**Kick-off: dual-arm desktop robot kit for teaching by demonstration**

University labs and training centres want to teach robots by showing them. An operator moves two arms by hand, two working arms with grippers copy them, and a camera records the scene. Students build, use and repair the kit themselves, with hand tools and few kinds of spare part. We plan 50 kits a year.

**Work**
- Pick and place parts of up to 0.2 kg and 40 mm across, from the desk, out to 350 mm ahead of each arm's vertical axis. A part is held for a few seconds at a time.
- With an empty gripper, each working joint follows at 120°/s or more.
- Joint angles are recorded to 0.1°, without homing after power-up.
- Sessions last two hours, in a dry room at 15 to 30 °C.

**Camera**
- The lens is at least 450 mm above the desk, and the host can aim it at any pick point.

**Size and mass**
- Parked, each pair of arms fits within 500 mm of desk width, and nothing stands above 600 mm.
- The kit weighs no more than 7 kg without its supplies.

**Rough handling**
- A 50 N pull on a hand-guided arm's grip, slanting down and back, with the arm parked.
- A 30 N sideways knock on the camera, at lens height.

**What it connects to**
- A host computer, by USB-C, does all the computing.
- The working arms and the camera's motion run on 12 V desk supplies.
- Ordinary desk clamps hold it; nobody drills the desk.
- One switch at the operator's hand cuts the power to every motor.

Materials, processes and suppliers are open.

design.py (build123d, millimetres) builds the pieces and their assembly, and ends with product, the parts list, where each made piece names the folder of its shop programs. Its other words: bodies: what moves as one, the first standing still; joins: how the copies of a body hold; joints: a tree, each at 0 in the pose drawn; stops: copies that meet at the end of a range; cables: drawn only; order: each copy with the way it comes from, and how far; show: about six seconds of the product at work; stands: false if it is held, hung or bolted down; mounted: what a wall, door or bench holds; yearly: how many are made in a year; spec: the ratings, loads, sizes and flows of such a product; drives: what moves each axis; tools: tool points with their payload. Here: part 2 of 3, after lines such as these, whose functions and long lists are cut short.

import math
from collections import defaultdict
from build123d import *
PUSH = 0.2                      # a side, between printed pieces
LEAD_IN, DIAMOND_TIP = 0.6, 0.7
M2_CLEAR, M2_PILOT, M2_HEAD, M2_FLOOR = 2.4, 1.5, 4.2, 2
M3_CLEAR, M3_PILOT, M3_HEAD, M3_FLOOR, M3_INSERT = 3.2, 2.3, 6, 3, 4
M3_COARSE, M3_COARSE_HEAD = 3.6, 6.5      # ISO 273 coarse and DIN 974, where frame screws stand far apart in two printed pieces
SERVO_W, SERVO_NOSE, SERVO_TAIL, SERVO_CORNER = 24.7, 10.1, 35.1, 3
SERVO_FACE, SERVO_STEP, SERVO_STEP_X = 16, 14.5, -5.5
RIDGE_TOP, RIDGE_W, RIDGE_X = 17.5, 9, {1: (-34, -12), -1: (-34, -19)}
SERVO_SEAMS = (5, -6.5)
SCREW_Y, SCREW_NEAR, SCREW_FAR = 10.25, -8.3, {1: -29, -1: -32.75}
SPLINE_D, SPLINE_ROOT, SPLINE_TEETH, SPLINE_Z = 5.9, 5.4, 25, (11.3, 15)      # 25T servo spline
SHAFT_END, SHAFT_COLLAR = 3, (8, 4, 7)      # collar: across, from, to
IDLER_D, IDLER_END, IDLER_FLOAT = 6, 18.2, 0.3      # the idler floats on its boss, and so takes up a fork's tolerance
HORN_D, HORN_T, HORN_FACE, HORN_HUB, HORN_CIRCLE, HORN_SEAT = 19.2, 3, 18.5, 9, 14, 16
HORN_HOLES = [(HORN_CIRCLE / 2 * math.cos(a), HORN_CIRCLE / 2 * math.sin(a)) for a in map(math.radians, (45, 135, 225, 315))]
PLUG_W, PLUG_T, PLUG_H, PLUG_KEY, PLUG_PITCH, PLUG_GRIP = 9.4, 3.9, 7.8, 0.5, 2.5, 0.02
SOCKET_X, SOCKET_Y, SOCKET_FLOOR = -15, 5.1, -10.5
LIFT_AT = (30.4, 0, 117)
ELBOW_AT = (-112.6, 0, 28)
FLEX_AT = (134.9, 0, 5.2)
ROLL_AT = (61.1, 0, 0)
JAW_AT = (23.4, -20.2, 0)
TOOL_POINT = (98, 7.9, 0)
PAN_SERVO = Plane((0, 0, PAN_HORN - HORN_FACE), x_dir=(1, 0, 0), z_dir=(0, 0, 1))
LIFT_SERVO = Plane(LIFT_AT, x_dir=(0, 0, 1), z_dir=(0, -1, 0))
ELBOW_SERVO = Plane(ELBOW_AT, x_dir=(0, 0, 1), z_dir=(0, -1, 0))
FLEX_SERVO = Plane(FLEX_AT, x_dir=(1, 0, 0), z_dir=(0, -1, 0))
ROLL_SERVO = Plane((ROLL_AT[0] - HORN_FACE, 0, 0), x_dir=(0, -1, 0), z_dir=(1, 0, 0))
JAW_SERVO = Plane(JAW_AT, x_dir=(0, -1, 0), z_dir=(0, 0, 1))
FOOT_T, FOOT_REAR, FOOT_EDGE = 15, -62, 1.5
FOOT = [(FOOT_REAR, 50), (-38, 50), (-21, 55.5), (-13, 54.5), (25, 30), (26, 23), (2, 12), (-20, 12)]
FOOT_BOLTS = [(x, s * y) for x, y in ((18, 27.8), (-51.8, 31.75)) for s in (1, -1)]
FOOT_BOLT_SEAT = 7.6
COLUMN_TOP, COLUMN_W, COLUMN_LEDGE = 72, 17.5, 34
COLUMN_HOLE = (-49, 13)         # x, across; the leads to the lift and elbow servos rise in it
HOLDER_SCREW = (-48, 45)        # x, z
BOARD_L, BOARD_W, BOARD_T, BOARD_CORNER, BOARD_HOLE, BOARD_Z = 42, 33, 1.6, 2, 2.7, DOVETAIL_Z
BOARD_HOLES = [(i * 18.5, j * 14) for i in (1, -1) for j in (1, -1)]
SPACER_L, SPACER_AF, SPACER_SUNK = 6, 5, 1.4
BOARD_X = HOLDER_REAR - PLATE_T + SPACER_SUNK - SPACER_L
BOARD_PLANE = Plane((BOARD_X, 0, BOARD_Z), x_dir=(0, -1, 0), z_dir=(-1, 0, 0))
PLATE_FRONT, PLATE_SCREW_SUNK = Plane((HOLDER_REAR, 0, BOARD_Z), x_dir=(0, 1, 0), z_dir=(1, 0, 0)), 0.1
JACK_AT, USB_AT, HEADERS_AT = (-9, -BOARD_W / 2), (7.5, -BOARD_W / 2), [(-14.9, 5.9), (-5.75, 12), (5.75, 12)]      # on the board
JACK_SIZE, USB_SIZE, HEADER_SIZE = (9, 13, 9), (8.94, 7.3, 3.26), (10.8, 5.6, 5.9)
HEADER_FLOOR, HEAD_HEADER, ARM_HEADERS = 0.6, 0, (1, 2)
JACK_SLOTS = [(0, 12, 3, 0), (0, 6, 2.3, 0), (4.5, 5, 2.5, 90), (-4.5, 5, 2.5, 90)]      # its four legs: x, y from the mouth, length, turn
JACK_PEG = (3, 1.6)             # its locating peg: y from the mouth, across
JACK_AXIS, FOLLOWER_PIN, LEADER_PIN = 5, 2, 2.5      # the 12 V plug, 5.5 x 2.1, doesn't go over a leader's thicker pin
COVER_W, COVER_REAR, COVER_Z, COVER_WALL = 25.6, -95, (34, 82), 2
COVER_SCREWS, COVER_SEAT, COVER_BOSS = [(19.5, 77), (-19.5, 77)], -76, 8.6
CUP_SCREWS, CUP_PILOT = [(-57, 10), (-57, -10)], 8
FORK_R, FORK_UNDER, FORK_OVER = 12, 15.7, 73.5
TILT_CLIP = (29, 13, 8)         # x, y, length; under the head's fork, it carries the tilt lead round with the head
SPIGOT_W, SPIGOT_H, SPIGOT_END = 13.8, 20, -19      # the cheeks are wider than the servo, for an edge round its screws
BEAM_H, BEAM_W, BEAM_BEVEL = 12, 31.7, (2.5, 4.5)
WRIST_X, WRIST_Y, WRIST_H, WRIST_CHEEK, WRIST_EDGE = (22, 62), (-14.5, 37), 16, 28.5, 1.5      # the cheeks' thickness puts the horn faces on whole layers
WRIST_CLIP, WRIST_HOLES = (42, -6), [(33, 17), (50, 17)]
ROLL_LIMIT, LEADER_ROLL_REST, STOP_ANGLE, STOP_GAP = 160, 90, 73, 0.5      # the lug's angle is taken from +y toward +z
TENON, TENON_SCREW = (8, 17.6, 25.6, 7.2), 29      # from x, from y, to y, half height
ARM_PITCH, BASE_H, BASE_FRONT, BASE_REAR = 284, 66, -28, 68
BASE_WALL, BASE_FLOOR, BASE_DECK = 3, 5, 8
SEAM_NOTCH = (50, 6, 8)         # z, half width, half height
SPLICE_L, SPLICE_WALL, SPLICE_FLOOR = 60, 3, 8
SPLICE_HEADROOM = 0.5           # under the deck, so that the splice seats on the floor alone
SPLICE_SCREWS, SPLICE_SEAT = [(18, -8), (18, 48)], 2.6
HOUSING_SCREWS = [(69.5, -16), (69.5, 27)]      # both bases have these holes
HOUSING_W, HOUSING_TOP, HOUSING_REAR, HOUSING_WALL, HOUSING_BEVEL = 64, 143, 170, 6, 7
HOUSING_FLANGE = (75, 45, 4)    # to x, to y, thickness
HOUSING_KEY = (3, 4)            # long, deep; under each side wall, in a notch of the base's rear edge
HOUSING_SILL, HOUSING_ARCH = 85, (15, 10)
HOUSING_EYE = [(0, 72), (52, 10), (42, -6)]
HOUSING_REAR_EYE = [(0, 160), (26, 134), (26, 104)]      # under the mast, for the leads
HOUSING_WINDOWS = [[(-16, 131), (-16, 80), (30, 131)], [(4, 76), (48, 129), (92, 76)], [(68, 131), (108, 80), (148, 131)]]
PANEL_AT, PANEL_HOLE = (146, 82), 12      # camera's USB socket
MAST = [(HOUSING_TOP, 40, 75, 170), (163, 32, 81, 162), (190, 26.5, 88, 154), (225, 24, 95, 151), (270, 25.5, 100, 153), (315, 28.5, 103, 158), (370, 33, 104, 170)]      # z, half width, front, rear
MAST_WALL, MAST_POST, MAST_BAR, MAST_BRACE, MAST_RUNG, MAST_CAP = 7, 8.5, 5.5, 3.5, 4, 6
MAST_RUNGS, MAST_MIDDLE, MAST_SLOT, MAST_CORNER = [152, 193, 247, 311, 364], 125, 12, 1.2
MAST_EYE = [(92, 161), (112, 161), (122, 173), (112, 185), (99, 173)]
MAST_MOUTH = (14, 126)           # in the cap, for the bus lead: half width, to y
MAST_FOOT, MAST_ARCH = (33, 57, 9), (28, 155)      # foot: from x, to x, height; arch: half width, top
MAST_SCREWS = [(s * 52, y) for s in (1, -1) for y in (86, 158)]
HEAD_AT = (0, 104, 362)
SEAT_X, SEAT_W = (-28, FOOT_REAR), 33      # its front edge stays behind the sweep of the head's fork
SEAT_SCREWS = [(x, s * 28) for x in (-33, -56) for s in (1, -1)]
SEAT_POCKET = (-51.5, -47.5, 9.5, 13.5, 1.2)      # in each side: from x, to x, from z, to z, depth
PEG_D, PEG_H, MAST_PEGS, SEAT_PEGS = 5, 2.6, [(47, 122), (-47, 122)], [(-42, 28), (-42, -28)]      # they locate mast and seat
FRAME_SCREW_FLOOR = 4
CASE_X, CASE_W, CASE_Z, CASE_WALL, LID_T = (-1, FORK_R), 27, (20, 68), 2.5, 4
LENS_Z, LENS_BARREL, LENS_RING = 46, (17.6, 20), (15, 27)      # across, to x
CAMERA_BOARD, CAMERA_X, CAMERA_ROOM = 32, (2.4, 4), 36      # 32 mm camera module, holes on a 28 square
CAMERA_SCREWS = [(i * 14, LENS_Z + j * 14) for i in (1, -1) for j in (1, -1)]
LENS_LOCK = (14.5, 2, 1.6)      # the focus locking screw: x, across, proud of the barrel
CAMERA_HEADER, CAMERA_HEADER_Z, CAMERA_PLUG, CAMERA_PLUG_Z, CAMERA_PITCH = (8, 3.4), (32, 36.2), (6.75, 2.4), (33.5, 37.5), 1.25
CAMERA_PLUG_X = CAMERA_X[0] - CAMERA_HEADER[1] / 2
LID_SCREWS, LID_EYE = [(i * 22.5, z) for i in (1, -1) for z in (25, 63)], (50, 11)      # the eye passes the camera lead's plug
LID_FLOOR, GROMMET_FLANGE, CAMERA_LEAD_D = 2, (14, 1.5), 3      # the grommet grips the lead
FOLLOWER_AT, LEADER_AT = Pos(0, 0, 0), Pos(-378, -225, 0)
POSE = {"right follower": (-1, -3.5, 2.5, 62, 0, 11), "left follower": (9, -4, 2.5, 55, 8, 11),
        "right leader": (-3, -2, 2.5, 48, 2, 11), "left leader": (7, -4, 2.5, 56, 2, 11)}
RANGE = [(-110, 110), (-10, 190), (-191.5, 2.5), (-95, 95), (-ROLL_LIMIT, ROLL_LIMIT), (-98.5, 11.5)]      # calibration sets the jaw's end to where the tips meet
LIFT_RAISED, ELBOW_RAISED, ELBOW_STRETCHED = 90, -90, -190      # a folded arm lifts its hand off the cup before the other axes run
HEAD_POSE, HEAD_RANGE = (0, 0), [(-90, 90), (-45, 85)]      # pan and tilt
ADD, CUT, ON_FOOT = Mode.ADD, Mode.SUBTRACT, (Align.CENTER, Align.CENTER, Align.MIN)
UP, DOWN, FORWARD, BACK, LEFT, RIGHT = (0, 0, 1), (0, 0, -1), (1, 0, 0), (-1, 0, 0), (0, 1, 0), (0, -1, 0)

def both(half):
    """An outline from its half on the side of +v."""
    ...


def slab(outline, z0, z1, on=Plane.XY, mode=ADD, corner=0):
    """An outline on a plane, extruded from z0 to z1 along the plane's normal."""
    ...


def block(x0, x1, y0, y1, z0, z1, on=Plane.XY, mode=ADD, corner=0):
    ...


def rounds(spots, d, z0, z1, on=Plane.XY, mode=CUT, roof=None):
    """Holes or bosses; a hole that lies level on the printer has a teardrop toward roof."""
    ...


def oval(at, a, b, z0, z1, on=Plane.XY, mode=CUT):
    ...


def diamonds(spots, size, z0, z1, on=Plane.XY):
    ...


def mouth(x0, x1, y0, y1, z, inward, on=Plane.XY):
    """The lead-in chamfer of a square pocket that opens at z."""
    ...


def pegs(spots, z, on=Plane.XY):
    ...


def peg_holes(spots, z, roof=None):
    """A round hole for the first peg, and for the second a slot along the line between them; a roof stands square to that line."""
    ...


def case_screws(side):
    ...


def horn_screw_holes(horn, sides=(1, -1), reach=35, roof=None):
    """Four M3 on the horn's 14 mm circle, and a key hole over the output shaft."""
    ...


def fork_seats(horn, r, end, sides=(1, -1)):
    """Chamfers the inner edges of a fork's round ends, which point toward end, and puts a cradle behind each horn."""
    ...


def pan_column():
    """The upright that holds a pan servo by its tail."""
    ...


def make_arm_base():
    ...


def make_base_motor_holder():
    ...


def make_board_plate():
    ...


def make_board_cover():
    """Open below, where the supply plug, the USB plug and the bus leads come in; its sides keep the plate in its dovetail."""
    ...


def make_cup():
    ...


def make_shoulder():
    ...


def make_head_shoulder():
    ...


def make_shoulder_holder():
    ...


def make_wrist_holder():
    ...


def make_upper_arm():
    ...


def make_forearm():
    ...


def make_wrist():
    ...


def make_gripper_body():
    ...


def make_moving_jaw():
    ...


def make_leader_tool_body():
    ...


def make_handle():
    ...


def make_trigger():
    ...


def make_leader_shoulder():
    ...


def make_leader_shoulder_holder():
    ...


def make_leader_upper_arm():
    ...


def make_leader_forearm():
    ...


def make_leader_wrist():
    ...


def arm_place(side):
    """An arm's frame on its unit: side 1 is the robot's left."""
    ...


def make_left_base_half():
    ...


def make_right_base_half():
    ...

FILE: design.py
def make_splice():
    front, rear, top = BASE_FRONT + BASE_WALL + PUSH, BASE_REAR - BASE_WALL - PUSH, BASE_H - BASE_DECK - SPLICE_HEADROOM
    with BuildPart() as splice:
        block(front, rear, BASE_FLOOR, top, -SPLICE_L / 2, SPLICE_L / 2, Plane.YZ, corner=2)
        chamfer(splice.faces().filter_by(Axis.X).edges(), LEAD_IN)
        block(front + SPLICE_WALL, rear - SPLICE_WALL, BASE_FLOOR + SPLICE_FLOOR, top - SPLICE_WALL, -SPLICE_L / 2, SPLICE_L / 2, Plane.YZ, CUT, corner=4)
        oval((0, SEAM_NOTCH[0] - 7), 8, 8, -front - SPLICE_WALL - 2, -front, Plane.XZ)
        rounds([(s * x, y) for x, y in SPLICE_SCREWS for s in (1, -1)], M3_PILOT, BASE_FLOOR, BASE_FLOOR + SPLICE_FLOOR)
    return splice.part


def make_housing():
    w, top, t, b = HOUSING_W, HOUSING_TOP, HOUSING_WALL, HOUSING_BEVEL
    flange_x, flange_y, flange_t = HOUSING_FLANGE
    along = Plane.XZ

    def symmetric(half):
        return [*half, *((-u, v) for u, v in reversed(half) if u)]

    with BuildPart() as housing:
        slab(symmetric([(w, BASE_H), (w, top - b), (w - b, top)]), -HOUSING_REAR, -BASE_FRONT, along)
        slab(symmetric([(w - t, BASE_H), (w - t, top - t - 3), (w - t - 3, top - t)]), -HOUSING_REAR, -BASE_FRONT, along, CUT)
        block(t - w, w - t, BASE_FRONT, BASE_FRONT + t, BASE_H, HOUSING_SILL)
        with BuildSketch(along.offset(-BASE_FRONT)):
            half, rise = HOUSING_ARCH
            with BuildLine():
                ThreePointArc((-half, BASE_H), (0, BASE_H + rise), (half, BASE_H))
                Line((half, BASE_H), (-half, BASE_H))
            make_face()
        extrude(amount=t, dir=(0, 1, 0), mode=CUT)
        for s in (1, -1):
            block(s * w, s * flange_x, BASE_FRONT, flange_y, BASE_H, BASE_H + flange_t)
            slab([(s * w, BASE_H + flange_t), (s * (w + 5), BASE_H + flange_t), (s * w, BASE_H + flange_t + 5)], -BASE_FRONT - t, -BASE_FRONT, along)
            long, deep = HOUSING_KEY
            block(s * (w - t), s * w, BASE_REAR - long, BASE_REAR + long, BASE_H - deep, BASE_H)
        chamfer(housing.faces().group_by(Axis.Z)[0].edges(), LEAD_IN)
        pegs(MAST_PEGS, top)
        for eye in (HOUSING_EYE, HOUSING_REAR_EYE):
            slab(symmetric(eye), top - t, top, mode=CUT)
        for window in HOUSING_WINDOWS:
            slab(window, -w, w, Plane.YZ, CUT, corner=1.5)
        rounds([PANEL_AT], PANEL_HOLE + 0.2, -w, t - w, Plane.YZ)
        rounds([(s * x, y) for x, y in HOUSING_SCREWS for s in (1, -1)], M3_COARSE, BASE_H, BASE_H + flange_t)
        rounds(MAST_SCREWS, M3_INSERT, top - t, top)
    return housing.part


def mast_at(z):
    """Half width, front and rear of the mast at a height."""
    low, high = next((a, b) for a, b in zip(MAST, MAST[1:]) if z <= b[0])
    share = (z - low[0]) / (high[0] - low[0])
    return [a + (b - a) * share for a, b in zip(low[1:], high[1:])]


def mast_body(inset, mode):
    return loft([Face(Wire.make_polygon([(inset - w, y0 + inset, z), (w - inset, y0 + inset, z), (w - inset, y1 - inset, z), (inset - w, y1 - inset, z)])) for z, w, y0, y1 in MAST], mode=mode)


def make_mast():
    top, bar = MAST[-1][0], MAST_BAR / 2
    head = Plane(HEAD_AT, x_dir=(0, -1, 0), z_dir=UP)

    def side_point(z, share):
        w, y0, y1 = mast_at(z)
        return (y0 + MAST_POST + share * (y1 - y0 - 2 * MAST_POST), z)

    def face_point(z, s):
        return (s * (mast_at(z)[0] - MAST_POST), z)

    with BuildPart() as mast:
        mast_body(0, ADD)
        mast_body(MAST_WALL, CUT)
        for low, high in zip(MAST_RUNGS, MAST_RUNGS[1:]):
            middle = (low + high) / 2
            if low == MAST_RUNGS[0]:
                slab(MAST_EYE, -HOUSING_W, HOUSING_W, Plane.YZ, CUT, corner=MAST_CORNER)
            else:
                for edge, s in ((low, 1), (high, -1)):
                    near, far = edge + s * bar, middle - s * bar
                    slab([side_point(near, 0.14), side_point(near, 1), side_point(far - s * MAST_BRACE, 1)], -HOUSING_W, HOUSING_W, Plane.YZ, CUT, corner=MAST_CORNER)
                    slab([side_point(near + s * MAST_BRACE, 0), side_point(far, 0.86), side_point(far, 0)], -HOUSING_W, HOUSING_W, Plane.YZ, CUT, corner=MAST_CORNER)
                diamonds([(0, middle)], (MAST_SLOT, high - low - 3 * MAST_BAR), -HOUSING_REAR, -MAST_MIDDLE, Plane.XZ)
            heights = (low + MAST_RUNG / 2, middle, high - MAST_RUNG / 2)
            slab([*(face_point(z, 1) for z in heights), *(face_point(z, -1) for z in reversed(heights))], -MAST_MIDDLE, 0, Plane.XZ, CUT)
        (x0, x1, t), (y0, y1) = MAST_FOOT, MAST[0][2:]
        block(-MAST_ARCH[0], MAST_ARCH[0], y0 - 1, y1 + 1, HOUSING_TOP, MAST_ARCH[1], mode=CUT)
        for s in (1, -1):
            slab([(s * x, HOUSING_TOP + z) for x, z in ((x0, 0), (x1, 0), (x1, t - 3), (x1 - 3, t), (x0, t))], -y1, -y0, Plane.XZ)
        w, front, rear = mast_at(top)
        block(-w, w, front, rear, top - MAST_CAP, top)
        block(-MAST_MOUTH[0], MAST_MOUTH[0], front + MAST_WALL, MAST_MOUTH[1], top - MAST_CAP, top, mode=CUT, corner=3)
        rounds([(0, HEAD_AT[1] - COLUMN_HOLE[0])], COLUMN_HOLE[1], top - MAST_CAP, top)
        rounds(SEAT_SCREWS, M3_INSERT, top - MAST_CAP - 2 - HEAD_AT[2], top - HEAD_AT[2], head)
        pegs(SEAT_PEGS, top - HEAD_AT[2], head)
        peg_holes(MAST_PEGS, HOUSING_TOP)
        rounds(MAST_SCREWS, M3_COARSE, HOUSING_TOP, HOUSING_TOP + t)
        rounds(MAST_SCREWS, M3_COARSE_HEAD, HOUSING_TOP + FRAME_SCREW_FLOOR, HOUSING_TOP + t)
    return mast.part


def make_pan_seat():
    under = MAST[-1][0] - HEAD_AT[2]
    with BuildPart() as seat:
        slab(both([(SEAT_X[1], SEAT_W), (SEAT_X[0], SEAT_W), (SEAT_X[0], COLUMN_W), FOOT[-1]]), under, FOOT_T, corner=1.5)
        pan_column()
        x0, x1, z0, z1, depth = SEAT_POCKET
        for s in (1, -1):
            block(x0, x1, s * (SEAT_W - depth), s * SEAT_W, z0, z1, mode=CUT)
        peg_holes(SEAT_PEGS, under, roof=FORWARD)
        rounds(SEAT_SCREWS, M3_COARSE, under, FOOT_T)
        rounds(SEAT_SCREWS, M3_COARSE_HEAD, under + FRAME_SCREW_FLOOR, FOOT_T)
    return seat.part


def make_camera_case():
    rear, front = CASE_X
    with BuildPart() as case:
        block(-CASE_W, CASE_W, 0, CASE_Z[1], rear, front, Plane.YZ)
        chamfer(case.edges().filter_by(Axis.X).group_by(Axis.Z)[-1], 1)
        rounds([(0, 0)], 2 * FORK_R, -CASE_W, CASE_W, Plane.XZ, ADD)
        block(-HORN_FACE, HORN_FACE, -FORK_R, CASE_Z[0], -FORK_R, front, Plane.YZ, CUT)
        half = CAMERA_ROOM / 2
        block(-half, half, LENS_Z - half, LENS_Z + half, rear, front - CASE_WALL, Plane.YZ, CUT)
        mouth(-half, half, LENS_Z - half, LENS_Z + half, rear, 1, Plane.YZ)
        rounds(CAMERA_SCREWS, 5.5, CAMERA_X[1], front - CASE_WALL, Plane.YZ, ADD)
        rounds(CAMERA_SCREWS, M2_PILOT, CAMERA_X[1], front - CASE_WALL + 0.5, Plane.YZ)
        rounds([(0, LENS_Z)], LENS_BARREL[0] + 0.5, rear, front, Plane.YZ)
        _, lock, proud = LENS_LOCK
        block(-lock / 2 - PUSH, lock / 2 + PUSH, LENS_Z, LENS_Z + LENS_BARREL[0] / 2 + proud + PUSH, rear, front, Plane.YZ, CUT)
        rounds(LID_SCREWS, M2_PILOT, rear, rear + 6, Plane.YZ)
        fork_seats(Plane.XZ, FORK_R, DOWN)
        horn_screw_holes(Plane.XZ, roof=BACK)
    return case.part


def make_camera_lid():
    rear = CASE_X[0]
    half = CAMERA_ROOM / 2 - PUSH
    with BuildPart() as lid:
        block(-CASE_W, CASE_W, *CASE_Z, rear - LID_T, rear, Plane.YZ, corner=1)
        block(-half, half, LENS_Z - half, LENS_Z + half, rear, rear + 1.2, Plane.YZ)
        block(2 - half, half - 2, LENS_Z - half + 2, LENS_Z + half - 2, rear - LID_T + LID_FLOOR, rear + 1.2, Plane.YZ, CUT)
        rounds([(0, LID_EYE[0])], LID_EYE[1], rear - LID_T, rear, Plane.YZ)
        rounds(LID_SCREWS, M2_CLEAR, rear - LID_T, rear, Plane.YZ)
        rounds(LID_SCREWS, M2_HEAD, rear - LID_T, rear - M2_FLOOR, Plane.YZ)
    return lid.part


def make_bus_adapter():
    with BuildPart() as board:
        block(-BOARD_L / 2, BOARD_L / 2, -BOARD_W / 2, BOARD_W / 2, 0, BOARD_T, corner=BOARD_CORNER)
        rounds(BOARD_HOLES, BOARD_HOLE, 0, BOARD_T)
        rounds([(JACK_AT[0], JACK_AT[1] + JACK_PEG[0])], JACK_PEG[1], 0, BOARD_T)
        with BuildSketch():
            for x, y, length, turn in JACK_SLOTS:
                with Locations((JACK_AT[0] + x, JACK_AT[1] + y)):
                    SlotOverall(length, 1, rotation=turn)
        extrude(amount=BOARD_T, mode=CUT)
    return board.part


# ---------------------------------------------------------------- bought pieces

def spline_outline(play=0.0):
    return [(((SPLINE_ROOT if k % 2 else SPLINE_D) / 2 + play) * math.cos(a), ((SPLINE_ROOT if k % 2 else SPLINE_D) / 2 + play) * math.sin(a))
            for k in range(2 * SPLINE_TEETH) for a in [k * math.pi / SPLINE_TEETH]]


def plug_outline(x=0.0, y=0.0, grip=0.0):
    t, w = PLUG_T / 2 + grip, PLUG_W / 2 + grip
    return [(x + u, y + v) for u, v in both([(t, w), (-t - PLUG_KEY, w), (-t - PLUG_KEY, w - 1.2), (-t, w - 1.2)])]


def make_servo_case():
    with BuildPart() as case:
        body = (-SERVO_TAIL, SERVO_NOSE, -SERVO_W / 2, SERVO_W / 2)
        block(*body, -SERVO_FACE, SERVO_FACE, corner=SERVO_CORNER)
        for z in SERVO_SEAMS:
            block(*body, z - 0.15, z + 0.15, mode=CUT)
            block(*(v - math.copysign(0.25, v) for v in body), z - 0.15, z + 0.15, corner=SERVO_CORNER)
        for side in (1, -1):
            block(SERVO_STEP_X, SERVO_NOSE, *body[2:], side * SERVO_STEP, side * SERVO_FACE, mode=CUT)
            rounds([(0, 0)], HORN_D + 0.8, side * SERVO_STEP, side * SERVO_FACE)
            block(*RIDGE_X[side], -RIDGE_W / 2, RIDGE_W / 2, side * SERVO_FACE, side * RIDGE_TOP)
            rounds(case_screws(side) + [(SCREW_NEAR, SCREW_Y), (SCREW_NEAR, -SCREW_Y)], M2_PILOT, side * (SERVO_FACE - 6), side * SERVO_FACE)
        rounds([(0, 0)], IDLER_D, -IDLER_END, -SERVO_STEP, mode=ADD)
        rounds([(0, 0)], HORN_HUB + 0.4, SPLINE_Z[0] - 0.3, SERVO_STEP)
        rounds([(0, 0)], SPLINE_D + 0.1, SHAFT_END - 0.1, SERVO_STEP)
        rounds([(0, 0)], SHAFT_COLLAR[0] + 0.1, SHAFT_COLLAR[1] - 0.05, SHAFT_COLLAR[2] + 0.05)
        for s in (1, -1):
            slab(plug_outline(SOCKET_X, s * SOCKET_Y), -SERVO_FACE, SOCKET_FLOOR, mode=CUT)
    return case.part


def make_servo_output():
    with BuildPart() as shaft:
        rounds([(0, 0)], SPLINE_D, SHAFT_END, SPLINE_Z[0], mode=ADD)
        rounds([(0, 0)], *SHAFT_COLLAR, mode=ADD)
        slab(spline_outline(-0.01), *SPLINE_Z)
        rounds([(0, 0)], 3, SPLINE_Z[1] - 7, SPLINE_Z[1])
    return shaft.part


def make_output_horn():
    with BuildPart() as horn:
        rounds([(0, 0)], HORN_D, HORN_FACE - HORN_T, HORN_FACE, mode=ADD)
        rounds([(0, 0)], HORN_HUB, SPLINE_Z[0], HORN_FACE, mode=ADD)
        slab(spline_outline(0.01), *SPLINE_Z, mode=CUT)
        rounds([(0, 0)], M3_CLEAR, SPLINE_Z[1], HORN_FACE)
        rounds([(0, 0)], M3_HEAD, HORN_SEAT, HORN_FACE)
        rounds(HORN_HOLES, 3, HORN_FACE - HORN_T, HORN_FACE)
    return horn.part


def make_idler_horn():
    with BuildPart() as horn:
        rounds([(0, 0)], HORN_D, -HORN_FACE, HORN_T - HORN_FACE, mode=ADD)
        rounds([(0, 0)], HORN_HUB, -HORN_FACE, -SERVO_STEP - IDLER_FLOAT, mode=ADD)
        rounds([(0, 0)], IDLER_D + 0.1, -HORN_FACE, -SERVO_STEP)
        rounds(HORN_HOLES, 3, -HORN_FACE, HORN_T - HORN_FACE)
    return horn.part


def make_bus_plug():
    with BuildPart() as plug:
        slab(plug_outline(grip=PLUG_GRIP), 0, PLUG_H)
    return plug.part


def make_bus_header():
    w, t, h = HEADER_SIZE
    with BuildPart() as header:
        block(-t / 2 - PLUG_KEY / 2, t / 2 - PLUG_KEY / 2, -w / 2, w / 2, 0, h)
        slab(plug_outline(), HEADER_FLOOR, h, mode=CUT)
    return header.part


def make_power_jack(pin):
    """Takes a 5.5 mm barrel plug from -y."""
    w, length, h = JACK_SIZE
    with BuildPart() as jack:
        block(-w / 2, w / 2, 0, length, 0, h)
        rounds([(0, JACK_AXIS)], 6.3, -10, 0, Plane.XZ)
        rounds([(0, JACK_AXIS)], pin, -10, -1.5, Plane.XZ, ADD)
    return jack.part


def usb_c_mouth(z, depth, on):
    """The shell's opening of a USB Type-C receptacle, with its tongue."""
    with BuildSketch(on) as opening:
        with Locations((0, z)):
            SlotOverall(8.34, 2.56)
            Rectangle(6.69, 0.7, mode=CUT)
    extrude(opening.sketch, -depth, mode=CUT)


def make_usb_socket():
    w, length, h = USB_SIZE
    with BuildPart() as socket:
        block(-w / 2, w / 2, 0, h, -length, 0, Plane.XZ, corner=1.2)
        usb_c_mouth(h / 2, 6.2, Plane.XZ)
    return socket.part


def make_panel_socket():
    with BuildPart() as socket:
        rounds([(0, 0)], 16, 0, 2, mode=ADD)
        rounds([(0, 0)], PANEL_HOLE, -16, 0, mode=ADD)
        usb_c_mouth(0, 6.2, Plane.XY.offset(2))
    return socket.part


def make_panel_nut():
    with BuildPart() as nut:
        with BuildSketch():
            RegularPolygon(7.5, 6, major_radius=False)
            Circle(PANEL_HOLE / 2, mode=CUT)
        extrude(amount=3)
    return nut.part


def make_camera_module():
    half = CAMERA_BOARD / 2
    with BuildPart() as camera:
        block(-half, half, LENS_Z - half, LENS_Z + half, *CAMERA_X, Plane.YZ, corner=1.5)
        rounds(CAMERA_SCREWS, M2_CLEAR, *CAMERA_X, Plane.YZ)
        block(-9, 9, LENS_Z - 9, LENS_Z + 9, CAMERA_X[1], CAMERA_X[1] + 4, Plane.YZ)
        for d, x in (LENS_BARREL, LENS_RING):
            rounds([(0, LENS_Z)], d, CAMERA_X[1], x, Plane.YZ, ADD)
            chamfer(camera.faces().sort_by(Axis.X)[-1].edges(), 0.8)
        rounds([(0, LENS_Z)], LENS_RING[0] - 4, LENS_RING[1] - 1, LENS_RING[1], Plane.YZ)
        x, lock, proud = LENS_LOCK
        rounds([(x, 0)], lock, LENS_Z, LENS_Z + LENS_BARREL[0] / 2 + proud, mode=ADD)
        w, high = CAMERA_HEADER
        block(CAMERA_X[0] - high, CAMERA_X[0], -w / 2, w / 2, *CAMERA_HEADER_Z)
        camera_plug(0, CUT)
    return camera.part


def camera_plug(grip, mode):
    w, t = (size / 2 + grip for size in CAMERA_PLUG)
    block(CAMERA_PLUG_X - t, CAMERA_PLUG_X + t, -w, w, *CAMERA_PLUG_Z, mode=mode)


def make_camera_plug():
    with BuildPart() as plug:
        camera_plug(PLUG_GRIP, ADD)
    return plug.part

def make_screw(d, length, head, high, tip, socket=0):
    """A pan head with a cross recess, or a cap head with a hexagon socket."""
    crown = 0.1 * high if socket else 0.55 * high
    with BuildPart() as screw:
        with BuildSketch(Plane.XZ):
            Polygon((0, -length), (tip / 2, -length), (d / 2, (d - tip) * (0.5 if tip > d / 2 else 1) - length), (d / 2, 0), (head / 2, 0), (head / 2, high - crown), (head / 2 - crown * 0.8, high), (0, high), align=None)
        revolve(axis=Axis.Z)
        with BuildSketch(Plane.XY.offset(high)):
            if socket:
                RegularPolygon(socket / 2, 6, major_radius=False)
            else:
                Rectangle(d * 0.95, d * 0.22)
                Rectangle(d * 0.22, d * 0.95)
        extrude(amount=-0.55 * high, mode=CUT)
    return screw.part


def make_sunk_screw(d, length, head, socket):
    with BuildPart() as screw:
        with BuildSketch(Plane.XZ):
            Polygon((0, -length), (d / 2, -length), (d / 2, (d - head) / 2), (head / 2, 0), (0, 0), align=None)
        revolve(axis=Axis.Z)
        with BuildSketch():
            RegularPolygon(socket / 2, 6, major_radius=False)
        extrude(amount=-d / 2, mode=CUT)
    return screw.part


def make_grommet():
    rear, (flange, thick) = CASE_X[0] - LID_T, GROMMET_FLANGE
    with BuildPart() as grommet:
        rounds([(0, LID_EYE[0])], flange, rear - thick, rear + LID_FLOOR + thick, Plane.YZ, ADD)
        rounds([(0, LID_EYE[0])], flange, rear, rear + LID_FLOOR, Plane.YZ)
        rounds([(0, LID_EYE[0])], LID_EYE[1], rear, rear + LID_FLOOR, Plane.YZ, ADD)
        rounds([(0, LID_EYE[0])], CAMERA_LEAD_D, rear - thick, rear + LID_FLOOR + thick, Plane.YZ)
    return grommet.part


def make_insert(d, length):
    with BuildPart() as insert:
        rounds([(0, 0)], d + 1, -length, 0, mode=ADD)
        rounds([(0, 0)], d, -length, 0)
    return insert.part


def make_spacer():
    with BuildPart() as spacer:
        with BuildSketch():
            RegularPolygon(SPACER_AF / 2, 6, major_radius=False)
            Circle(1.25, mode=CUT)
        extrude(amount=-SPACER_L)
    return spacer.part


# ---------------------------------------------------------------- how it goes together

# Servo types: name, what is bought, rated and stall torque in N m, degrees a second.
# The 1:191 and 1:147 figures are those of the 1:345 type at 7.4 V, scaled by the ratio
FOLLOWER_SERVO = ("Servo", "Feetech STS3215-C047 bus servo 12 V 2.7 A, 1:345", 0.98, 2.94, 270)
LEADER_345 = ("Servo 345", "Feetech STS3215-C001 bus servo 7.4 V 2.4 A, 1:345", 0.49, 1.91, 312)
LEADER_191 = ("Servo 191", "Feetech STS3215-C044 bus servo 7.4 V 2.4 A, 1:191", 0.27, 1.06, 564)
LEADER_147 = ("Servo 147", "Feetech STS3215-C046 bus servo 7.4 V 2.4 A, 1:147", 0.21, 0.81, 732)
LEADER_SERVOS = [LEADER_191, LEADER_345, LEADER_191, LEADER_147, LEADER_147, LEADER_147]
AXES = ["pan", "lift", "elbow", "wrist flex", "wrist roll", "jaw"]
PAYLOAD_KG = 0.2
HAND_FORCE, KNOCK = 50, 30      # N, on a leader's grip and on the head

COPIES, BODIES = defaultdict(list), defaultdict(list, frame=[])
ORDER, JOINS, JOINTS, STOPS, DRIVES, TOOLS, CABLES = [], [], [], [], [], [], []


class Link:
    """A body and its frame. hand -1 mirrors all that is placed on it."""

    def __init__(self, body, frame, hand=1):
        self.body, self.frame, self.hand = body, frame, hand

    def own(self, v):
        x, y, z = v
        return Vector(x, y * self.hand, z)

    def point(self, p):
        return (self.frame * Pos(self.own(p))).position

    def way(self, v):
        return self.point(v) - self.frame.position

    def place(self, plane):
        return self.frame * Plane(self.own(plane.origin), x_dir=self.own(plane.x_dir), z_dir=self.own(plane.z_dir)).location

    def on(self, plane):
        """The same body, in the frame of one of its planes."""
        return Link(self.body, self.place(plane), self.hand)

    def hinged(self, joint, at, axis, angle, limits, rest=0, after=None):
        """The next link, turned by angle about an axis of this one; after: the joints that must move first."""
        axis = self.own(axis) * (self.hand if axis == LEFT else 1) if axis != UP else Vector(UP)
        child = Link(joint, self.frame * Pos(self.own(at)) * Location((0, 0, 0), tuple(axis), angle + rest), self.hand)
        JOINTS.append({"name": joint, "type": "hinge", "on": self.body, "moves": joint, "at": self.point(at), "axis": self.way(self.own(axis)), "range": [v - angle for v in limits]})
        if after:
            JOINTS[-1]["after"] = after
        return child


def copies(piece, link, planes=(Plane.XY,)):
    first = len(COPIES[piece]) + 1
    COPIES[piece] += [link.place(plane) for plane in planes]
    names = [f"{piece}-{first + k}" for k in range(len(planes))]
    BODIES[link.body] += names
    return names


def put(steps, piece, link, way=None, travel=40, planes=(Plane.XY,)):
    names = copies(piece, link, planes)
    steps.append({"put": names, "from": link.way(way), "travel": travel} if way else {"put": names})
    return names[0] if len(names) == 1 else names


def drive_in(steps, piece, link, spots, z, side=1, travel=25):
    """Screws or inserts square to a link's xy plane, heads at z, from above or below."""
    return put(steps, piece, link, (0, 0, side), travel, [Plane((x, y, z), x_dir=(1, 0, 0), z_dir=(0, 0, side)) for x, y in spots])


def put_group(steps, name, inner, link, way, travel):
    steps += [{"group": name, "steps": inner}, {"put": ["@" + name], "from": link.way(way), "travel": travel}]


def fit_servo(steps, kind, holder, servo, driven, horn, sides=(1, -1), plugs=(1, -1)):
    """Slides a servo into its pocket, screws it, and fits its output horn and plugs."""
    name, _, rated, peak, speed = kind
    case, output = holder.on(servo), driven.on(horn)
    unit = copies(name + " case", case) + copies(name + " output", output)
    steps.append({"put": unit, "from": case.way(servo_entry(servo)), "travel": 50})
    DRIVES.append({"joint": driven.body, "by": unit, "rated": rated, "peak": peak, "speed": speed, "brake": False})
    screw, seat = ("Sleeve screw", SPIGOT_H) if servo is LIFT_SERVO or servo is FLEX_SERVO else ("M2 screw", SERVO_FACE + M2_FLOOR)
    for side in sides:
        drive_in(steps, screw, case, case_screws(side), side * seat, side, 38 if servo is PAN_SERVO else 22)
    put(steps, "Output horn", output, UP, 12)
    drive_in(steps, "M3 screw", output, [(0, 0)], HORN_SEAT, travel=12)
    for plug in put_plugs(steps, case, plugs, plug_path(servo)):
        JOINS.append([plug, unit[0], "press"])
    return case


def servo_entry(servo):
    return BACK if servo is ROLL_SERVO else FORWARD


def plug_path(servo):
    """From a plug's place outward; the roll servo's plugs come down between the wrist's cheeks."""
    if servo is ROLL_SERVO:
        return [(0, 0, -12), (0, -30, 0)]
    return [(0, 0, -38 if servo is PAN_SERVO else -20)]


def put_plugs(steps, case, sockets, path):
    names = copies("Bus plug", case, [Plane((SOCKET_X, s * SOCKET_Y, SOCKET_FLOOR), x_dir=FORWARD, z_dir=DOWN) for s in sockets])
    steps.append({"put": names, "path": [case.way(move) for move in path]})
    return names


def put_idler(steps, driven, horn, travel=8):
    """The idler goes on last, with the servo's axis level, and the fork that follows traps it."""
    put(steps, "Idler horn", driven.on(horn), DOWN, travel)


def bolt_horns(steps, driven, horn, sides=(1, -1), travel=22):
    for side in sides:
        drive_in(steps, "M3 screw", driven.on(horn), HORN_HOLES, side * (HORN_FACE + M3_FLOOR), side, travel)


def fit_pan(steps, kind, base, shoulder, holder_name, shoulder_name):
    """Built aside, with the column lying on its back."""
    case = fit_servo(steps, kind, base, PAN_SERVO, shoulder, PAN_SERVO)
    put(steps, holder_name, base, UP, 45)
    for side in (1, -1):
        drive_in(steps, "M2 screw", base.on(Plane.XZ), [HOLDER_SCREW], side * (COLUMN_W + M2_FLOOR), side, 12)
    put_idler(steps, shoulder, PAN_SERVO, 36)
    put(steps, shoulder_name, shoulder, FORWARD, 45)
    bolt_horns(steps, shoulder, PAN_SERVO, travel=30)
    return case


def fit_adapter(steps, name, base, plate_name, jack_name, headers):
    """The bus adapter on its plate, which slides into the base motor holder."""
    board, face, soldered, plated = base.on(BOARD_PLANE), BOARD_T, [], []
    pcb = put(soldered, "Bus adapter", board)
    parts = [put(soldered, piece, board, UP, 15, [Plane((*at, face))]) for piece, at in ((jack_name, JACK_AT), ("USB socket", USB_AT))]
    seats = [Plane((*at, face), x_dir=RIGHT, z_dir=UP) for at in HEADERS_AT]
    sockets = put(soldered, "Bus header", board, UP, 15, seats)
    JOINS.extend([part, pcb, "solder"] for part in parts + sockets)
    put(plated, plate_name, base)
    drive_in(plated, "Spacer", board, BOARD_HOLES, 0, travel=8)
    drive_in(plated, "Plate screw", base.on(PLATE_FRONT), BOARD_HOLES, -PLATE_SCREW_SUNK, travel=10)
    put_group(plated, name + " board", soldered, board, UP, 15)
    drive_in(plated, "Board screw", board, BOARD_HOLES, face, travel=18)
    for k in headers:
        JOINS.append([put(plated, "Bus plug", board, UP, 15, [seats[k].offset(HEADER_FLOOR)]), sockets[k], "press"])
    put_group(steps, name + " plate", plated, base, LEFT, 50)
    return board


def build_arm(name, unit, side):
    leader = "leader" in name
    hand, kinds = (-1, LEADER_SERVOS) if leader else (1, [FOLLOWER_SERVO] * 6)
    named = (lambda piece: "Leader " + piece.lower()) if leader else str
    pose, joints = POSE[name], [f"{name} {axis}" for axis in AXES]
    base = unit.on(arm_place(side))
    raised, stretched = {joints[2]: ELBOW_RAISED}, {joints[2]: ELBOW_STRETCHED}
    shoulder = base.hinged(joints[0], (0, 0, 0), UP, pose[0], RANGE[0], after={**stretched, joints[1]: LIFT_RAISED, joints[3]: -pose[3]})
    shoulder.hand = hand
    upper = shoulder.hinged(joints[1], LIFT_AT, LEFT, pose[1], RANGE[1], after=stretched)
    fore = upper.hinged(joints[2], ELBOW_AT, LEFT, pose[2], RANGE[2])
    wrist = fore.hinged(joints[3], FLEX_AT, LEFT, pose[3], RANGE[3], after=raised)
    tool = wrist.hinged(joints[4], ROLL_AT, FORWARD, pose[4], RANGE[4], rest=LEADER_ROLL_REST * leader, after=raised)
    jaw = tool.hinged(joints[5], JAW_AT, UP, hand * pose[5], sorted(hand * v for v in RANGE[5]))

    steps = []
    put(steps, named("Arm base"), base)
    cases = [fit_pan(steps, kinds[0], base, shoulder, "Black base motor holder" if leader else "Base motor holder", named("Shoulder"))]
    board = fit_adapter(steps, name, base, named("Board plate"), named("Power jack"), (*ARM_HEADERS, HEAD_HEADER) if name == "right follower" else ARM_HEADERS)
    put_group(ORDER, name + " base", steps, base, UP, 30)
    drive_in(ORDER, "Foot bolt", base, FOOT_BOLTS, FOOT_BOLT_SEAT)
    put(ORDER, named("Shoulder holder"), shoulder.on(LIFT_SERVO), FORWARD, 30)
    cases.append(fit_servo(ORDER, kinds[1], shoulder, LIFT_SERVO, upper, Plane.XZ, plugs=(1,)))
    put(ORDER, "Cup", base, UP, 120)
    drive_in(ORDER, "Cup screw", base, CUP_SCREWS, COLUMN_TOP + M3_FLOOR)
    put(ORDER, "Board cover", base, BACK, 30)
    drive_in(ORDER, "Cover screw", base.on(Plane.YZ), COVER_SCREWS, COVER_SEAT, -1, 40)

    steps = []
    put(steps, named("Upper arm"), upper)
    cases.append(fit_servo(steps, kinds[2], upper, ELBOW_SERVO, fore, Plane.XZ))
    put_idler(ORDER, upper, Plane.XZ)
    put_group(ORDER, name + " upper arm", steps, upper, (-0.8, 0, 0.6), 45)
    bolt_horns(ORDER, upper, Plane.XZ)

    steps = []
    put(steps, named("Forearm"), fore)
    put(steps, named("Wrist holder"), fore.on(FLEX_SERVO), FORWARD, 30)
    cases.append(fit_servo(steps, kinds[3], fore, FLEX_SERVO, wrist, Plane.XZ))
    put_idler(ORDER, fore, Plane.XZ)
    put_group(ORDER, name + " forearm", steps, fore, (0.8, 0, 0.6), 45)
    bolt_horns(ORDER, fore, Plane.XZ)

    steps = []
    lug = put(steps, named("Wrist"), wrist)
    cases.append(fit_servo(steps, kinds[4], wrist, ROLL_SERVO, tool, Plane((-HORN_FACE, 0, 0), x_dir=RIGHT, z_dir=FORWARD), sides=(1,)))
    body = put(steps, "Leader tool body" if leader else "Gripper body", tool, FORWARD, 15)
    STOPS.extend({"joint": joints[4], "at": end - pose[4], "between": [body, lug]} for end in RANGE[4])
    drive_in(steps, "M3 screw", tool.on(Plane.YZ), HORN_HOLES, M3_FLOOR, travel=40)
    cases.append(fit_servo(steps, kinds[5], tool, JAW_SERVO, jaw, Plane.XY, plugs=(-1,)))
    if not leader:
        put_idler(steps, jaw, Plane.XY)
    put(steps, "Trigger" if leader else "Moving jaw", jaw, (0.8, -0.6, 0), 40)
    bolt_horns(steps, jaw, Plane.XY, (1,) if leader else (1, -1), 14)
    if leader:
        put(steps, "Handle", tool, FORWARD, 34)
        drive_in(steps, "M2 screw", tool.on(Plane.XZ), [(TENON_SCREW, 0)], -TENON[2] - M2_FLOOR, -1, 10)
    else:
        TOOLS.append({"on": body, "at": tool.point(TOOL_POINT), "payload_kg": PAYLOAD_KG})
    put_idler(ORDER, wrist, Plane.XZ)
    put_group(ORDER, name + " hand", steps, wrist, FORWARD, 30)
    bolt_horns(ORDER, wrist, Plane.XZ)
    return dict(base=base, shoulder=shoulder, upper=upper, fore=fore, wrist=wrist, tool=tool, board=board, cases=cases)


def build_base(name, unit, housing):
    steps = []
    put(steps, "Splice", unit)
    halves = {1: put(steps, "Left base half", unit, FORWARD, 35), -1: put(steps, "Right base half", unit, BACK, 35)}
    for side, half in halves.items():
        drive_in(steps, "Splice screw", unit, [(side * x, y) for x, y in SPLICE_SCREWS], SPLICE_SEAT, -1, 16)
        inserts = drive_in(steps, "M4 insert", unit.on(arm_place(side)), FOOT_BOLTS, 0, travel=10)
        if housing:
            inserts = inserts + drive_in(steps, "M3 insert", unit, [(side * x, y) for x, y in HOUSING_SCREWS], BASE_H, travel=10)
        JOINS.extend([insert, half, "press"] for insert in inserts)
    put_group(ORDER, name + " base", steps, unit, UP, 30)
    return list(halves.values())


def build_head(unit):
    seat = unit.on(Plane(HEAD_AT, x_dir=RIGHT, z_dir=UP))
    shoulder = seat.hinged("head pan", (0, 0, 0), UP, HEAD_POSE[0], HEAD_RANGE[0])
    camera = shoulder.hinged("head tilt", LIFT_AT, LEFT, HEAD_POSE[1], HEAD_RANGE[1])
    mast_top = MAST[-1][0] - HEAD_AT[2]

    steps = []
    housing = put(steps, "Housing", unit)
    JOINS.extend([insert, housing, "press"] for insert in drive_in(steps, "M3 insert", unit, MAST_SCREWS, HOUSING_TOP, travel=10))
    wall = unit.on(Plane((-HOUSING_W, *PANEL_AT), x_dir=LEFT, z_dir=BACK))
    put(steps, "Camera socket", wall, UP, 20)
    put(steps, "Socket nut", wall, DOWN, 14, [Plane.XY.offset(-HOUSING_WALL - 3)])
    put_group(ORDER, "housing", steps, unit, UP, 60)
    drive_in(ORDER, "Frame screw", unit, [(s * x, y) for x, y in HOUSING_SCREWS for s in (1, -1)], BASE_H + HOUSING_FLANGE[2], travel=15)

    steps = []
    mast = put(steps, "Mast", unit)
    JOINS.extend([insert, mast, "press"] for insert in drive_in(steps, "M3 insert", seat, SEAT_SCREWS, mast_top, travel=10))
    put_group(ORDER, "mast", steps, unit, UP, 30)
    drive_in(ORDER, "Frame screw", unit, MAST_SCREWS, HOUSING_TOP + FRAME_SCREW_FLOOR, travel=18)

    steps = []
    put(steps, "Pan seat", seat)
    cases = [fit_pan(steps, FOLLOWER_SERVO, seat, shoulder, "Black base motor holder", "Head shoulder")]
    put_group(ORDER, "neck", steps, seat, UP, 20)
    drive_in(ORDER, "Frame screw", seat, SEAT_SCREWS, mast_top + FRAME_SCREW_FLOOR, travel=18)
    put(ORDER, "Head shoulder holder", shoulder.on(LIFT_SERVO), FORWARD, 30)
    cases.append(fit_servo(ORDER, FOLLOWER_SERVO, shoulder, LIFT_SERVO, camera, Plane.XZ, plugs=(1,)))

    steps = []
    put(steps, "Camera case", camera)
    plugged = []
    module = put(plugged, "Camera module", camera)
    JOINS.append([put(plugged, "Camera plug", camera, UP, 30), module, "press"])
    put_group(steps, "camera module", plugged, camera, BACK, 32)
    drive_in(steps, "M2 screw", camera.on(Plane.YZ), CAMERA_SCREWS, CAMERA_X[0], -1, 12)
    lidded = []
    lid = put(lidded, "Camera lid", camera)
    JOINS.append([put(lidded, "Grommet", camera, BACK, 8), lid, "snap"])
    put_group(steps, "camera lid", lidded, camera, BACK, 10)
    drive_in(steps, "M2 screw", camera.on(Plane.YZ), LID_SCREWS, CASE_X[0] - M2_FLOOR, -1, 12)
    put_idler(ORDER, camera, Plane.XZ)
    put_group(ORDER, "camera", steps, camera, UP, 30)
    bolt_horns(ORDER, camera, Plane.XZ)
    return dict(unit=unit, seat=seat, shoulder=shoulder, camera=camera, wall=wall, cases=cases)


follower_unit, leader_unit = Link("frame", FOLLOWER_AT), Link("frame", LEADER_AT)
CLAMPED = build_base("follower", follower_unit, housing=True)
ARMS = {f"{word} follower": build_arm(f"{word} follower", follower_unit, side) for word, side in (("right", -1), ("left", 1))}
HEAD = build_head(follower_unit)
CLAMPED += build_base("leader", leader_unit, housing=False)
ARMS |= {f"{word} leader": build_arm(f"{word} leader", leader_unit, side) for word, side in (("right", -1), ("left", 1))}


# ---------------------------------------------------------------- leads

WIRE_D, WIRE_COLOURS = 1.3, ("black plastic", "#c8202a plastic", "white plastic")      # 22 AWG


def socket_end(case, socket):
    """Where the three wires leave a servo's plug: body, point, way out, and the way from pin 1 to pin 3, which no mirrored link turns round."""
    return case.body, case.point((SOCKET_X, socket * SOCKET_Y, SOCKET_FLOOR - PLUG_H)), case.way(DOWN), case.way(RIGHT) * case.hand


def header_end(board, k):
    return board.body, board.point((*HEADERS_AT[k], BOARD_T + HEADER_FLOOR + PLUG_H)), board.way(UP), board.way(FORWARD)


def route(links, stations):
    return [(links[key].body, links[key].point(at), links[key].way(way).normalized(), links[key].way(row[0]) if row else None) for key, at, way, *row in stations]


def ribbon_rows(path):
    """The way across a ribbon at each station; its twist is spread between the stations that hold it flat."""
    rows, held, stretches = [path[0][3]], 0, []

    def twist_by(angle, first, last):
        for k in range(first + 1, len(rows)):
            rows[k] = rows[k].rotate(Axis((0, 0, 0), path[k][2]), angle * min(1, (k - first) / (last - first)))

    for i, ((_, _, before, _), (_, _, after, wanted)) in enumerate(zip(path, path[1:]), 1):
        bend = before.cross(after)
        rows.append(rows[-1].rotate(Axis((0, 0, 0), bend), before.get_angle(after)) if bend.length > 1e-6 else rows[-1])
        if wanted is not None:
            twist = (math.degrees(math.atan2(rows[i].cross(wanted).dot(after), rows[i].dot(wanted))) + 90) % 180 - 90
            twist_by(twist, held, i)
            stretches.append((i - held, held, i, twist))
            held = i
    if rows[-1].dot(path[-1][3]) < 0:      # the plugs are keyed: half a turn in the longest free stretch brings each wire to its own pin
        _, first, last, twist = max(stretches)
        twist_by(-math.copysign(180, twist), first, last)
    return rows


def bus_lead(start, stations, end):
    """Ground (pin 1), supply (pin 2) and data (pin 3) side by side, from plug to plug."""
    path = [start, *stations, (end[0], end[1], -end[2], end[3])]
    pitches = [PLUG_PITCH, *[WIRE_D] * len(stations), PLUG_PITCH]
    rows = ribbon_rows(path)
    for k, colour in zip((-1, 0, 1), WIRE_COLOURS):
        CABLES.append({"d": WIRE_D, "finish": colour, "through": [[body, at + row * k * pitch, way] for (body, at, way, _), row, pitch in zip(path, rows, pitches)]})


# Stations of each lead between its plugs: link, point, heading and, where a clip or a gap holds it flat, the way across it
IN_CLIP = BEAM_W + 1.1
UNDER_COVER = 15.5              # above the board's underside


def into_tunnel(side):
    """From the bus header on that side down inside the board cover, and forward into the foot."""
    x, (y, z) = BOARD_X - UNDER_COVER, HEADERS_AT[-1]
    return [("base", (x, side * y, BOARD_Z + z - 5.5), DOWN, LEFT), ("base", (x, side * 2.2, COVER_Z[0]), DOWN, LEFT),
            ("base", (-86, side * 2.2, 13), (0.7, 0, -1)), ("base", (-70, side * 2.6, 6), FORWARD, LEFT)]


TO_PAN = [*into_tunnel(-1), ("base", (-54, -3.6, 6), FORWARD, LEFT), ("base", (-26, -3.6, 6), FORWARD, LEFT), ("base", (SOCKET_X, -SOCKET_Y, 17), UP, LEFT)]
TO_LIFT = [("base", (SOCKET_X, SOCKET_Y, 17), DOWN, LEFT), ("base", (-26, 3.6, 7), BACK, LEFT), ("base", (-38, 2, 7), BACK, LEFT), ("base", (-45, 0, 16), UP, LEFT),
           ("base", (-44, 0, 70), UP, LEFT), ("base", (-39, 13, 87), (0.2, 1, 0.15)), ("shoulder", (-8, 41, 83), (1, 0.3, -0.1)), ("shoulder", (22, 42, 92), (0.4, -0.3, 1))]
TO_ELBOW = [*into_tunnel(1), ("base", (-58, 2.2, 6), FORWARD, LEFT), ("base", (-50, 0, 16), UP, LEFT), ("base", (-46.5, 0, 72), UP, LEFT), ("base", (-43, 18, 90), (0.3, 1, 0.1)),
            ("shoulder", (-8, 50, 91), (1, 0.3, 0)), ("shoulder", (26, 54, 96), (1, 0, 0.6)), ("shoulder", (31, 50, 111), (-0.6, -0.6, 0.5)), ("upper", (-18, IN_CLIP, 0), BACK, UP),
            ("upper", (-36, IN_CLIP, 0), BACK, UP), ("upper", (-88, 34, -7), BACK), ("upper", (-105, 42, 2), (-0.2, 0, 1)), ("upper", (-107.5, 30, 13), RIGHT, UP)]
TO_FLEX = [("upper", (-117.7, 30, 13), LEFT, UP), ("upper", (-134, 52, 14), (-0.5, 0.7, 0.5)), ("upper", (-125, 57, 32), (1, -0.4, 0.2)), ("fore", (13, IN_CLIP, 0), FORWARD, UP),
           ("fore", (29, IN_CLIP, 0), FORWARD, UP), ("fore", (104, 39, -1), FORWARD, UP), ("fore", (119.9, 27, 0.1), RIGHT, FORWARD)]
INTO_ROLL = [("wrist", (15.8, 16.4, 20), DOWN, LEFT), ("wrist", (16.8, 16.4, 5), DOWN, LEFT)]
TO_ROLL = [("fore", (119.9, 30, 10.3), LEFT, FORWARD), ("fore", (131, 48, 18), (1, 0, 0.4)), ("fore", (154, 28, 22), (0.6, -0.8, -0.3)), *INTO_ROLL]
TO_ROLL_LOOP = [("fore", (119.9, 28, 10.3), LEFT, FORWARD), ("fore", (146, 50, 30), (1, 0.5, 0.4)), ("wrist", (8, 62, 62), (1, -0.2, 0)), ("wrist", (18, 34, 40), (0, -1, -0.3)), *INTO_ROLL]
THROUGH_WRIST_CLIP = [("wrist", (17.8, 15.4, 14), UP, LEFT), ("wrist", (21, 4, 28), (0.2, -1, 0)), *(("wrist", (WRIST_CLIP[0] + x, WRIST_CLIP[1], WRIST_H + 1.1), FORWARD, LEFT) for x in (-7.5, 7.5))]
TO_JAW = [*THROUGH_WRIST_CLIP, ("wrist", (59, -22, 22), (0, -1, 0.1)), ("wrist", (42, -50, 18), (-0.7, -0.3, -0.7)), ("wrist", (44, -49, -6), (0.9, 0.3, -0.4)),
          ("tool", (8, -34, -24), (0.8, 0.7, -0.5)), ("tool", (18.3, -14, -28), LEFT, FORWARD)]
TO_TRIGGER = [*THROUGH_WRIST_CLIP, ("wrist", (59, -10, 31), (0.5, -0.6, 0.8)), ("tool", (10, -14, -38), (1, 0.8, 0)), ("tool", (32, 4, -40), (1, -0.2, -0.2)),
              ("tool", (31, -14, -45), (-1, 0, 0)), ("tool", (18.3, -5.2, -29), UP, LEFT)]
TO_HEAD = [*(("board", (HEADERS_AT[HEAD_HEADER][0], y, UNDER_COVER), RIGHT, FORWARD) for y in (0.4, -20)), ("unit", (-118, 80, 66), (0.7, -0.3, -0.7)), ("unit", (-75, 72, 54), FORWARD),
           ("unit", (-30, 100, 70), (0.6, 0.7, 0.6)), ("unit", (-4, 122, 165), UP), ("unit", (-4, 112, 275), UP), ("seat", (SOCKET_X, -SOCKET_Y, 4), UP, LEFT)]
# The tilt lead comes up beside the pan axis, between the mast's cap and the fork, so that panning only twists it
TO_TILT = [("seat", (SOCKET_X, SOCKET_Y, -6), DOWN, LEFT), ("seat", (-5, 3, -20), FORWARD, LEFT), ("seat", (4, 0, 2), UP, LEFT), ("shoulder", (15, 0, 12), (1, 0, 0.1), LEFT),
           *(("shoulder", (TILT_CLIP[0], TILT_CLIP[1] + s * (TILT_CLIP[2] / 2 + 1), FORK_UNDER - 1.1), LEFT, FORWARD) for s in (-1, 1)),
           ("shoulder", (30, 33, 26), (0, 0.6, 1), FORWARD), ("shoulder", (30, 41, 52), UP), ("shoulder", (27, 37, 86), (-0.1, -0.3, 1))]
CORE_D, CORE_COLOURS, JACKET_END = 0.7, ("#c8202a plastic", "white plastic", "green plastic", "black plastic"), CASE_X[0] - LID_T + LID_FLOOR
TO_CAMERA = [("camera", (JACKET_END, 0, LID_EYE[0]), BACK), ("camera", (-7, 0, LID_EYE[0]), BACK), ("camera", (-23, -34, 32), (-0.1, -0.6, -1)), ("shoulder", (0, -40, 108), (-0.3, 0.3, -1)),
             ("seat", (-28, -6, 86), (-1, 0.4, 0)), ("seat", (-47, 0, 66), DOWN), ("seat", (-47, 0, -6), DOWN), ("unit", (3, 116, 295), DOWN), ("unit", (3, 110, 215), DOWN),
             ("unit", (3, 126, 145), DOWN), ("unit", (-24, 146, 82), BACK), ("wall", (0, 0, -16), UP)]


def wire_arm(name, links):
    cases, hand = links["cases"], links["shoulder"].hand
    links = {**links, "base": Link("frame", links["base"].frame, hand)}
    upper_branch, lower_branch = ARM_HEADERS[::hand]
    bus_lead(header_end(links["board"], lower_branch), route(links, TO_PAN), socket_end(cases[0], -hand))
    bus_lead(socket_end(cases[0], hand), route(links, TO_LIFT), socket_end(cases[1], 1))
    bus_lead(header_end(links["board"], upper_branch), route(links, TO_ELBOW), socket_end(cases[2], -1))
    bus_lead(socket_end(cases[2], 1), route(links, TO_FLEX), socket_end(cases[3], -1))
    bus_lead(socket_end(cases[3], 1), route(links, TO_ROLL_LOOP if name == "right leader" else TO_ROLL), socket_end(cases[4], 1))
    bus_lead(socket_end(cases[4], -1), route(links, TO_TRIGGER if "leader" in name else TO_JAW), socket_end(cases[5], -1))


def wire_head(links, board):
    links = {**links, "board": board}
    pan, tilt = links["cases"]
    bus_lead(header_end(board, HEAD_HEADER), route(links, TO_HEAD), socket_end(pan, -1))
    bus_lead(socket_end(pan, 1), route(links, TO_TILT), socket_end(tilt, 1))
    CABLES.append({"d": CAMERA_LEAD_D, "finish": "black rubber", "through": [list(station[:3]) for station in route(links, TO_CAMERA)]})
    for k, colour in zip((-1.5, -0.5, 0.5, 1.5), CORE_COLOURS):
        core = [("camera", (CAMERA_PLUG_X, k * CAMERA_PITCH, CAMERA_PLUG_Z[1]), UP), ("camera", (CAMERA_PLUG_X, k * CORE_D, LID_EYE[0] - 3.7), UP), ("camera", (JACKET_END, k * CORE_D, LID_EYE[0]), BACK)]
        CABLES.append({"d": CORE_D, "finish": colour, "through": [list(station[:3]) for station in route(links, core)]})


for arm_name, arm_links in ARMS.items():
    wire_arm(arm_name, arm_links)
wire_head(HEAD, ARMS["right follower"]["board"])


def each(piece, shape):
    return [place * shape for place in COPIES[piece]]


if __name__ == "__main__":
    arm_base, motor_holder, board_plate = make_arm_base(), make_base_motor_holder(), make_board_plate()
    shoulder_holder, wrist_holder = make_shoulder_holder(), make_wrist_holder()
    servo_case, servo_output = make_servo_case(), make_servo_output()
    assembly = Compound(children=[
        *each("Left base half", make_left_base_half()),  # Left base half
        *each("Right base half", make_right_base_half()),  # Right base half
        *each("Splice", make_splice()),  # Splice
        *each("Housing", make_housing()),  # Housing
        *each("Mast", make_mast()),  # Mast
        *each("Pan seat", make_pan_seat()),  # Pan seat
        *each("Head shoulder", make_head_shoulder()),  # Head shoulder
        *each("Head shoulder holder", shoulder_holder),  # Head shoulder holder
        *each("Camera case", make_camera_case()),  # Camera case
        *each("Camera lid", make_camera_lid()),  # Camera lid
        *each("Cup", make_cup()),  # Cup
        *each("Board cover", make_board_cover()),  # Board cover
        *each("Arm base", arm_base),  # Arm base
        *each("Base motor holder", motor_holder),  # Base motor holder
        *each("Board plate", board_plate),  # Board plate
        *each("Shoulder", make_shoulder()),  # Shoulder
        *each("Shoulder holder", shoulder_holder),  # Shoulder holder
        *each("Upper arm", make_upper_arm()),  # Upper arm
        *each("Forearm", make_forearm()),  # Forearm
        *each("Wrist holder", wrist_holder),  # Wrist holder
        *each("Wrist", make_wrist()),  # Wrist
        *each("Gripper body", make_gripper_body()),  # Gripper body
        *each("Moving jaw", make_moving_jaw()),  # Moving jaw
        *each("Leader arm base", arm_base),  # Leader arm base
        *each("Black base motor holder", motor_holder),  # Black base motor holder
        *each("Leader board plate", board_plate),  # Leader board plate
        *each("Leader shoulder", make_leader_shoulder()),  # Leader shoulder
        *each("Leader shoulder holder", make_leader_shoulder_holder()),  # Leader shoulder holder
        *each("Leader upper arm", make_leader_upper_arm()),  # Leader upper arm
        *each("Leader forearm", make_leader_forearm()),  # Leader forearm
        *each("Leader wrist holder", wrist_holder),  # Leader wrist holder
        *each("Leader wrist", make_leader_wrist()),  # Leader wrist
        *each("Leader tool body", make_leader_tool_body()),  # Leader tool body
        *each("Handle", make_handle()),  # Handle
        *each("Trigger", make_trigger()),  # Trigger
        *each("Bus adapter", make_bus_adapter()),  # Bus adapter
        *each("Servo case", servo_case),  # Servo case
        *each("Servo output", servo_output),  # Servo output
        *each("Servo 345 case", servo_case),  # Servo 345 case
        *each("Servo 345 output", servo_output),  # Servo 345 output
        *each("Servo 191 case", servo_case),  # Servo 191 case
        *each("Servo 191 output", servo_output),  # Servo 191 output
        *each("Servo 147 case", servo_case),  # Servo 147 case
        *each("Servo 147 output", servo_output),  # Servo 147 output
        *each("Output horn", make_output_horn()),  # Output horn
        *each("Idler horn", make_idler_horn()),  # Idler horn
        *each("Bus plug", make_bus_plug()),  # Bus plug
        *each("Bus header", make_bus_header()),  # Bus header
        *each("Power jack", make_power_jack(FOLLOWER_PIN)),  # Power jack
        *each("Leader power jack", make_power_jack(LEADER_PIN)),  # Leader power jack
        *each("USB socket", make_usb_socket()),  # USB socket
        *each("Camera module", make_camera_module()),  # Camera module
        *each("Camera plug", make_camera_plug()),  # Camera plug
        *each("Camera socket", make_panel_socket()),  # Camera socket
        *each("Socket nut", make_panel_nut()),  # Socket nut
        *each("Spacer", make_spacer()),  # Spacer
        *each("M3 insert", make_insert(3, 4)),  # M3 insert
        *each("M4 insert", make_insert(4, 6)),  # M4 insert
        *each("M3 screw", make_screw(3, 6, 5.6, 2.4, 2.3)),  # M3 screw
        *each("Frame screw", make_screw(3, 8, 5.6, 2.4, 2.3)),  # Frame screw
        *each("Board screw", make_screw(2.5, 4, 5, 2.1, 1.9)),  # Board screw
        *each("Plate screw", make_sunk_screw(2.5, 5, 5.6, 1.5)),  # Plate screw
        *each("Grommet", make_grommet()),  # Grommet
        *each("M2 screw", make_screw(2, 6, 3.8, 1.66, 0.4)),  # M2 screw
        *each("Sleeve screw", make_screw(2, 8, 3.8, 1.66, 0.4)),  # Sleeve screw
        *each("Cover screw", make_screw(2.9, 16, 5.5, 2.4, 0.6)),  # Cover screw
        *each("Splice screw", make_screw(2.9, 9.5, 5.5, 2.4, 0.6)),  # Splice screw
        *each("Cup screw", make_screw(2.9, 9.5, 5.5, 2.4, 0.6)),  # Cup screw
        *each("Foot bolt", make_screw(4, 14, 7, 4, 3.1, socket=3)),  # Foot bolt
    ])


def printed(folder, finish):
    return {"folder": folder, "material": "PLA", "finish": finish}


def tapped(d, pitch, spots, z0, z1):
    return [{"male": False, "d": d, "pitch": pitch, "from": [x, y, z0], "to": [x, y, z1]} for x, y in spots]


def folder_of(piece):
    return piece.lower().replace(" ", "_")


BLACK, PURPLE = "#1b1b1d plastic", "#5a14d8 plastic"
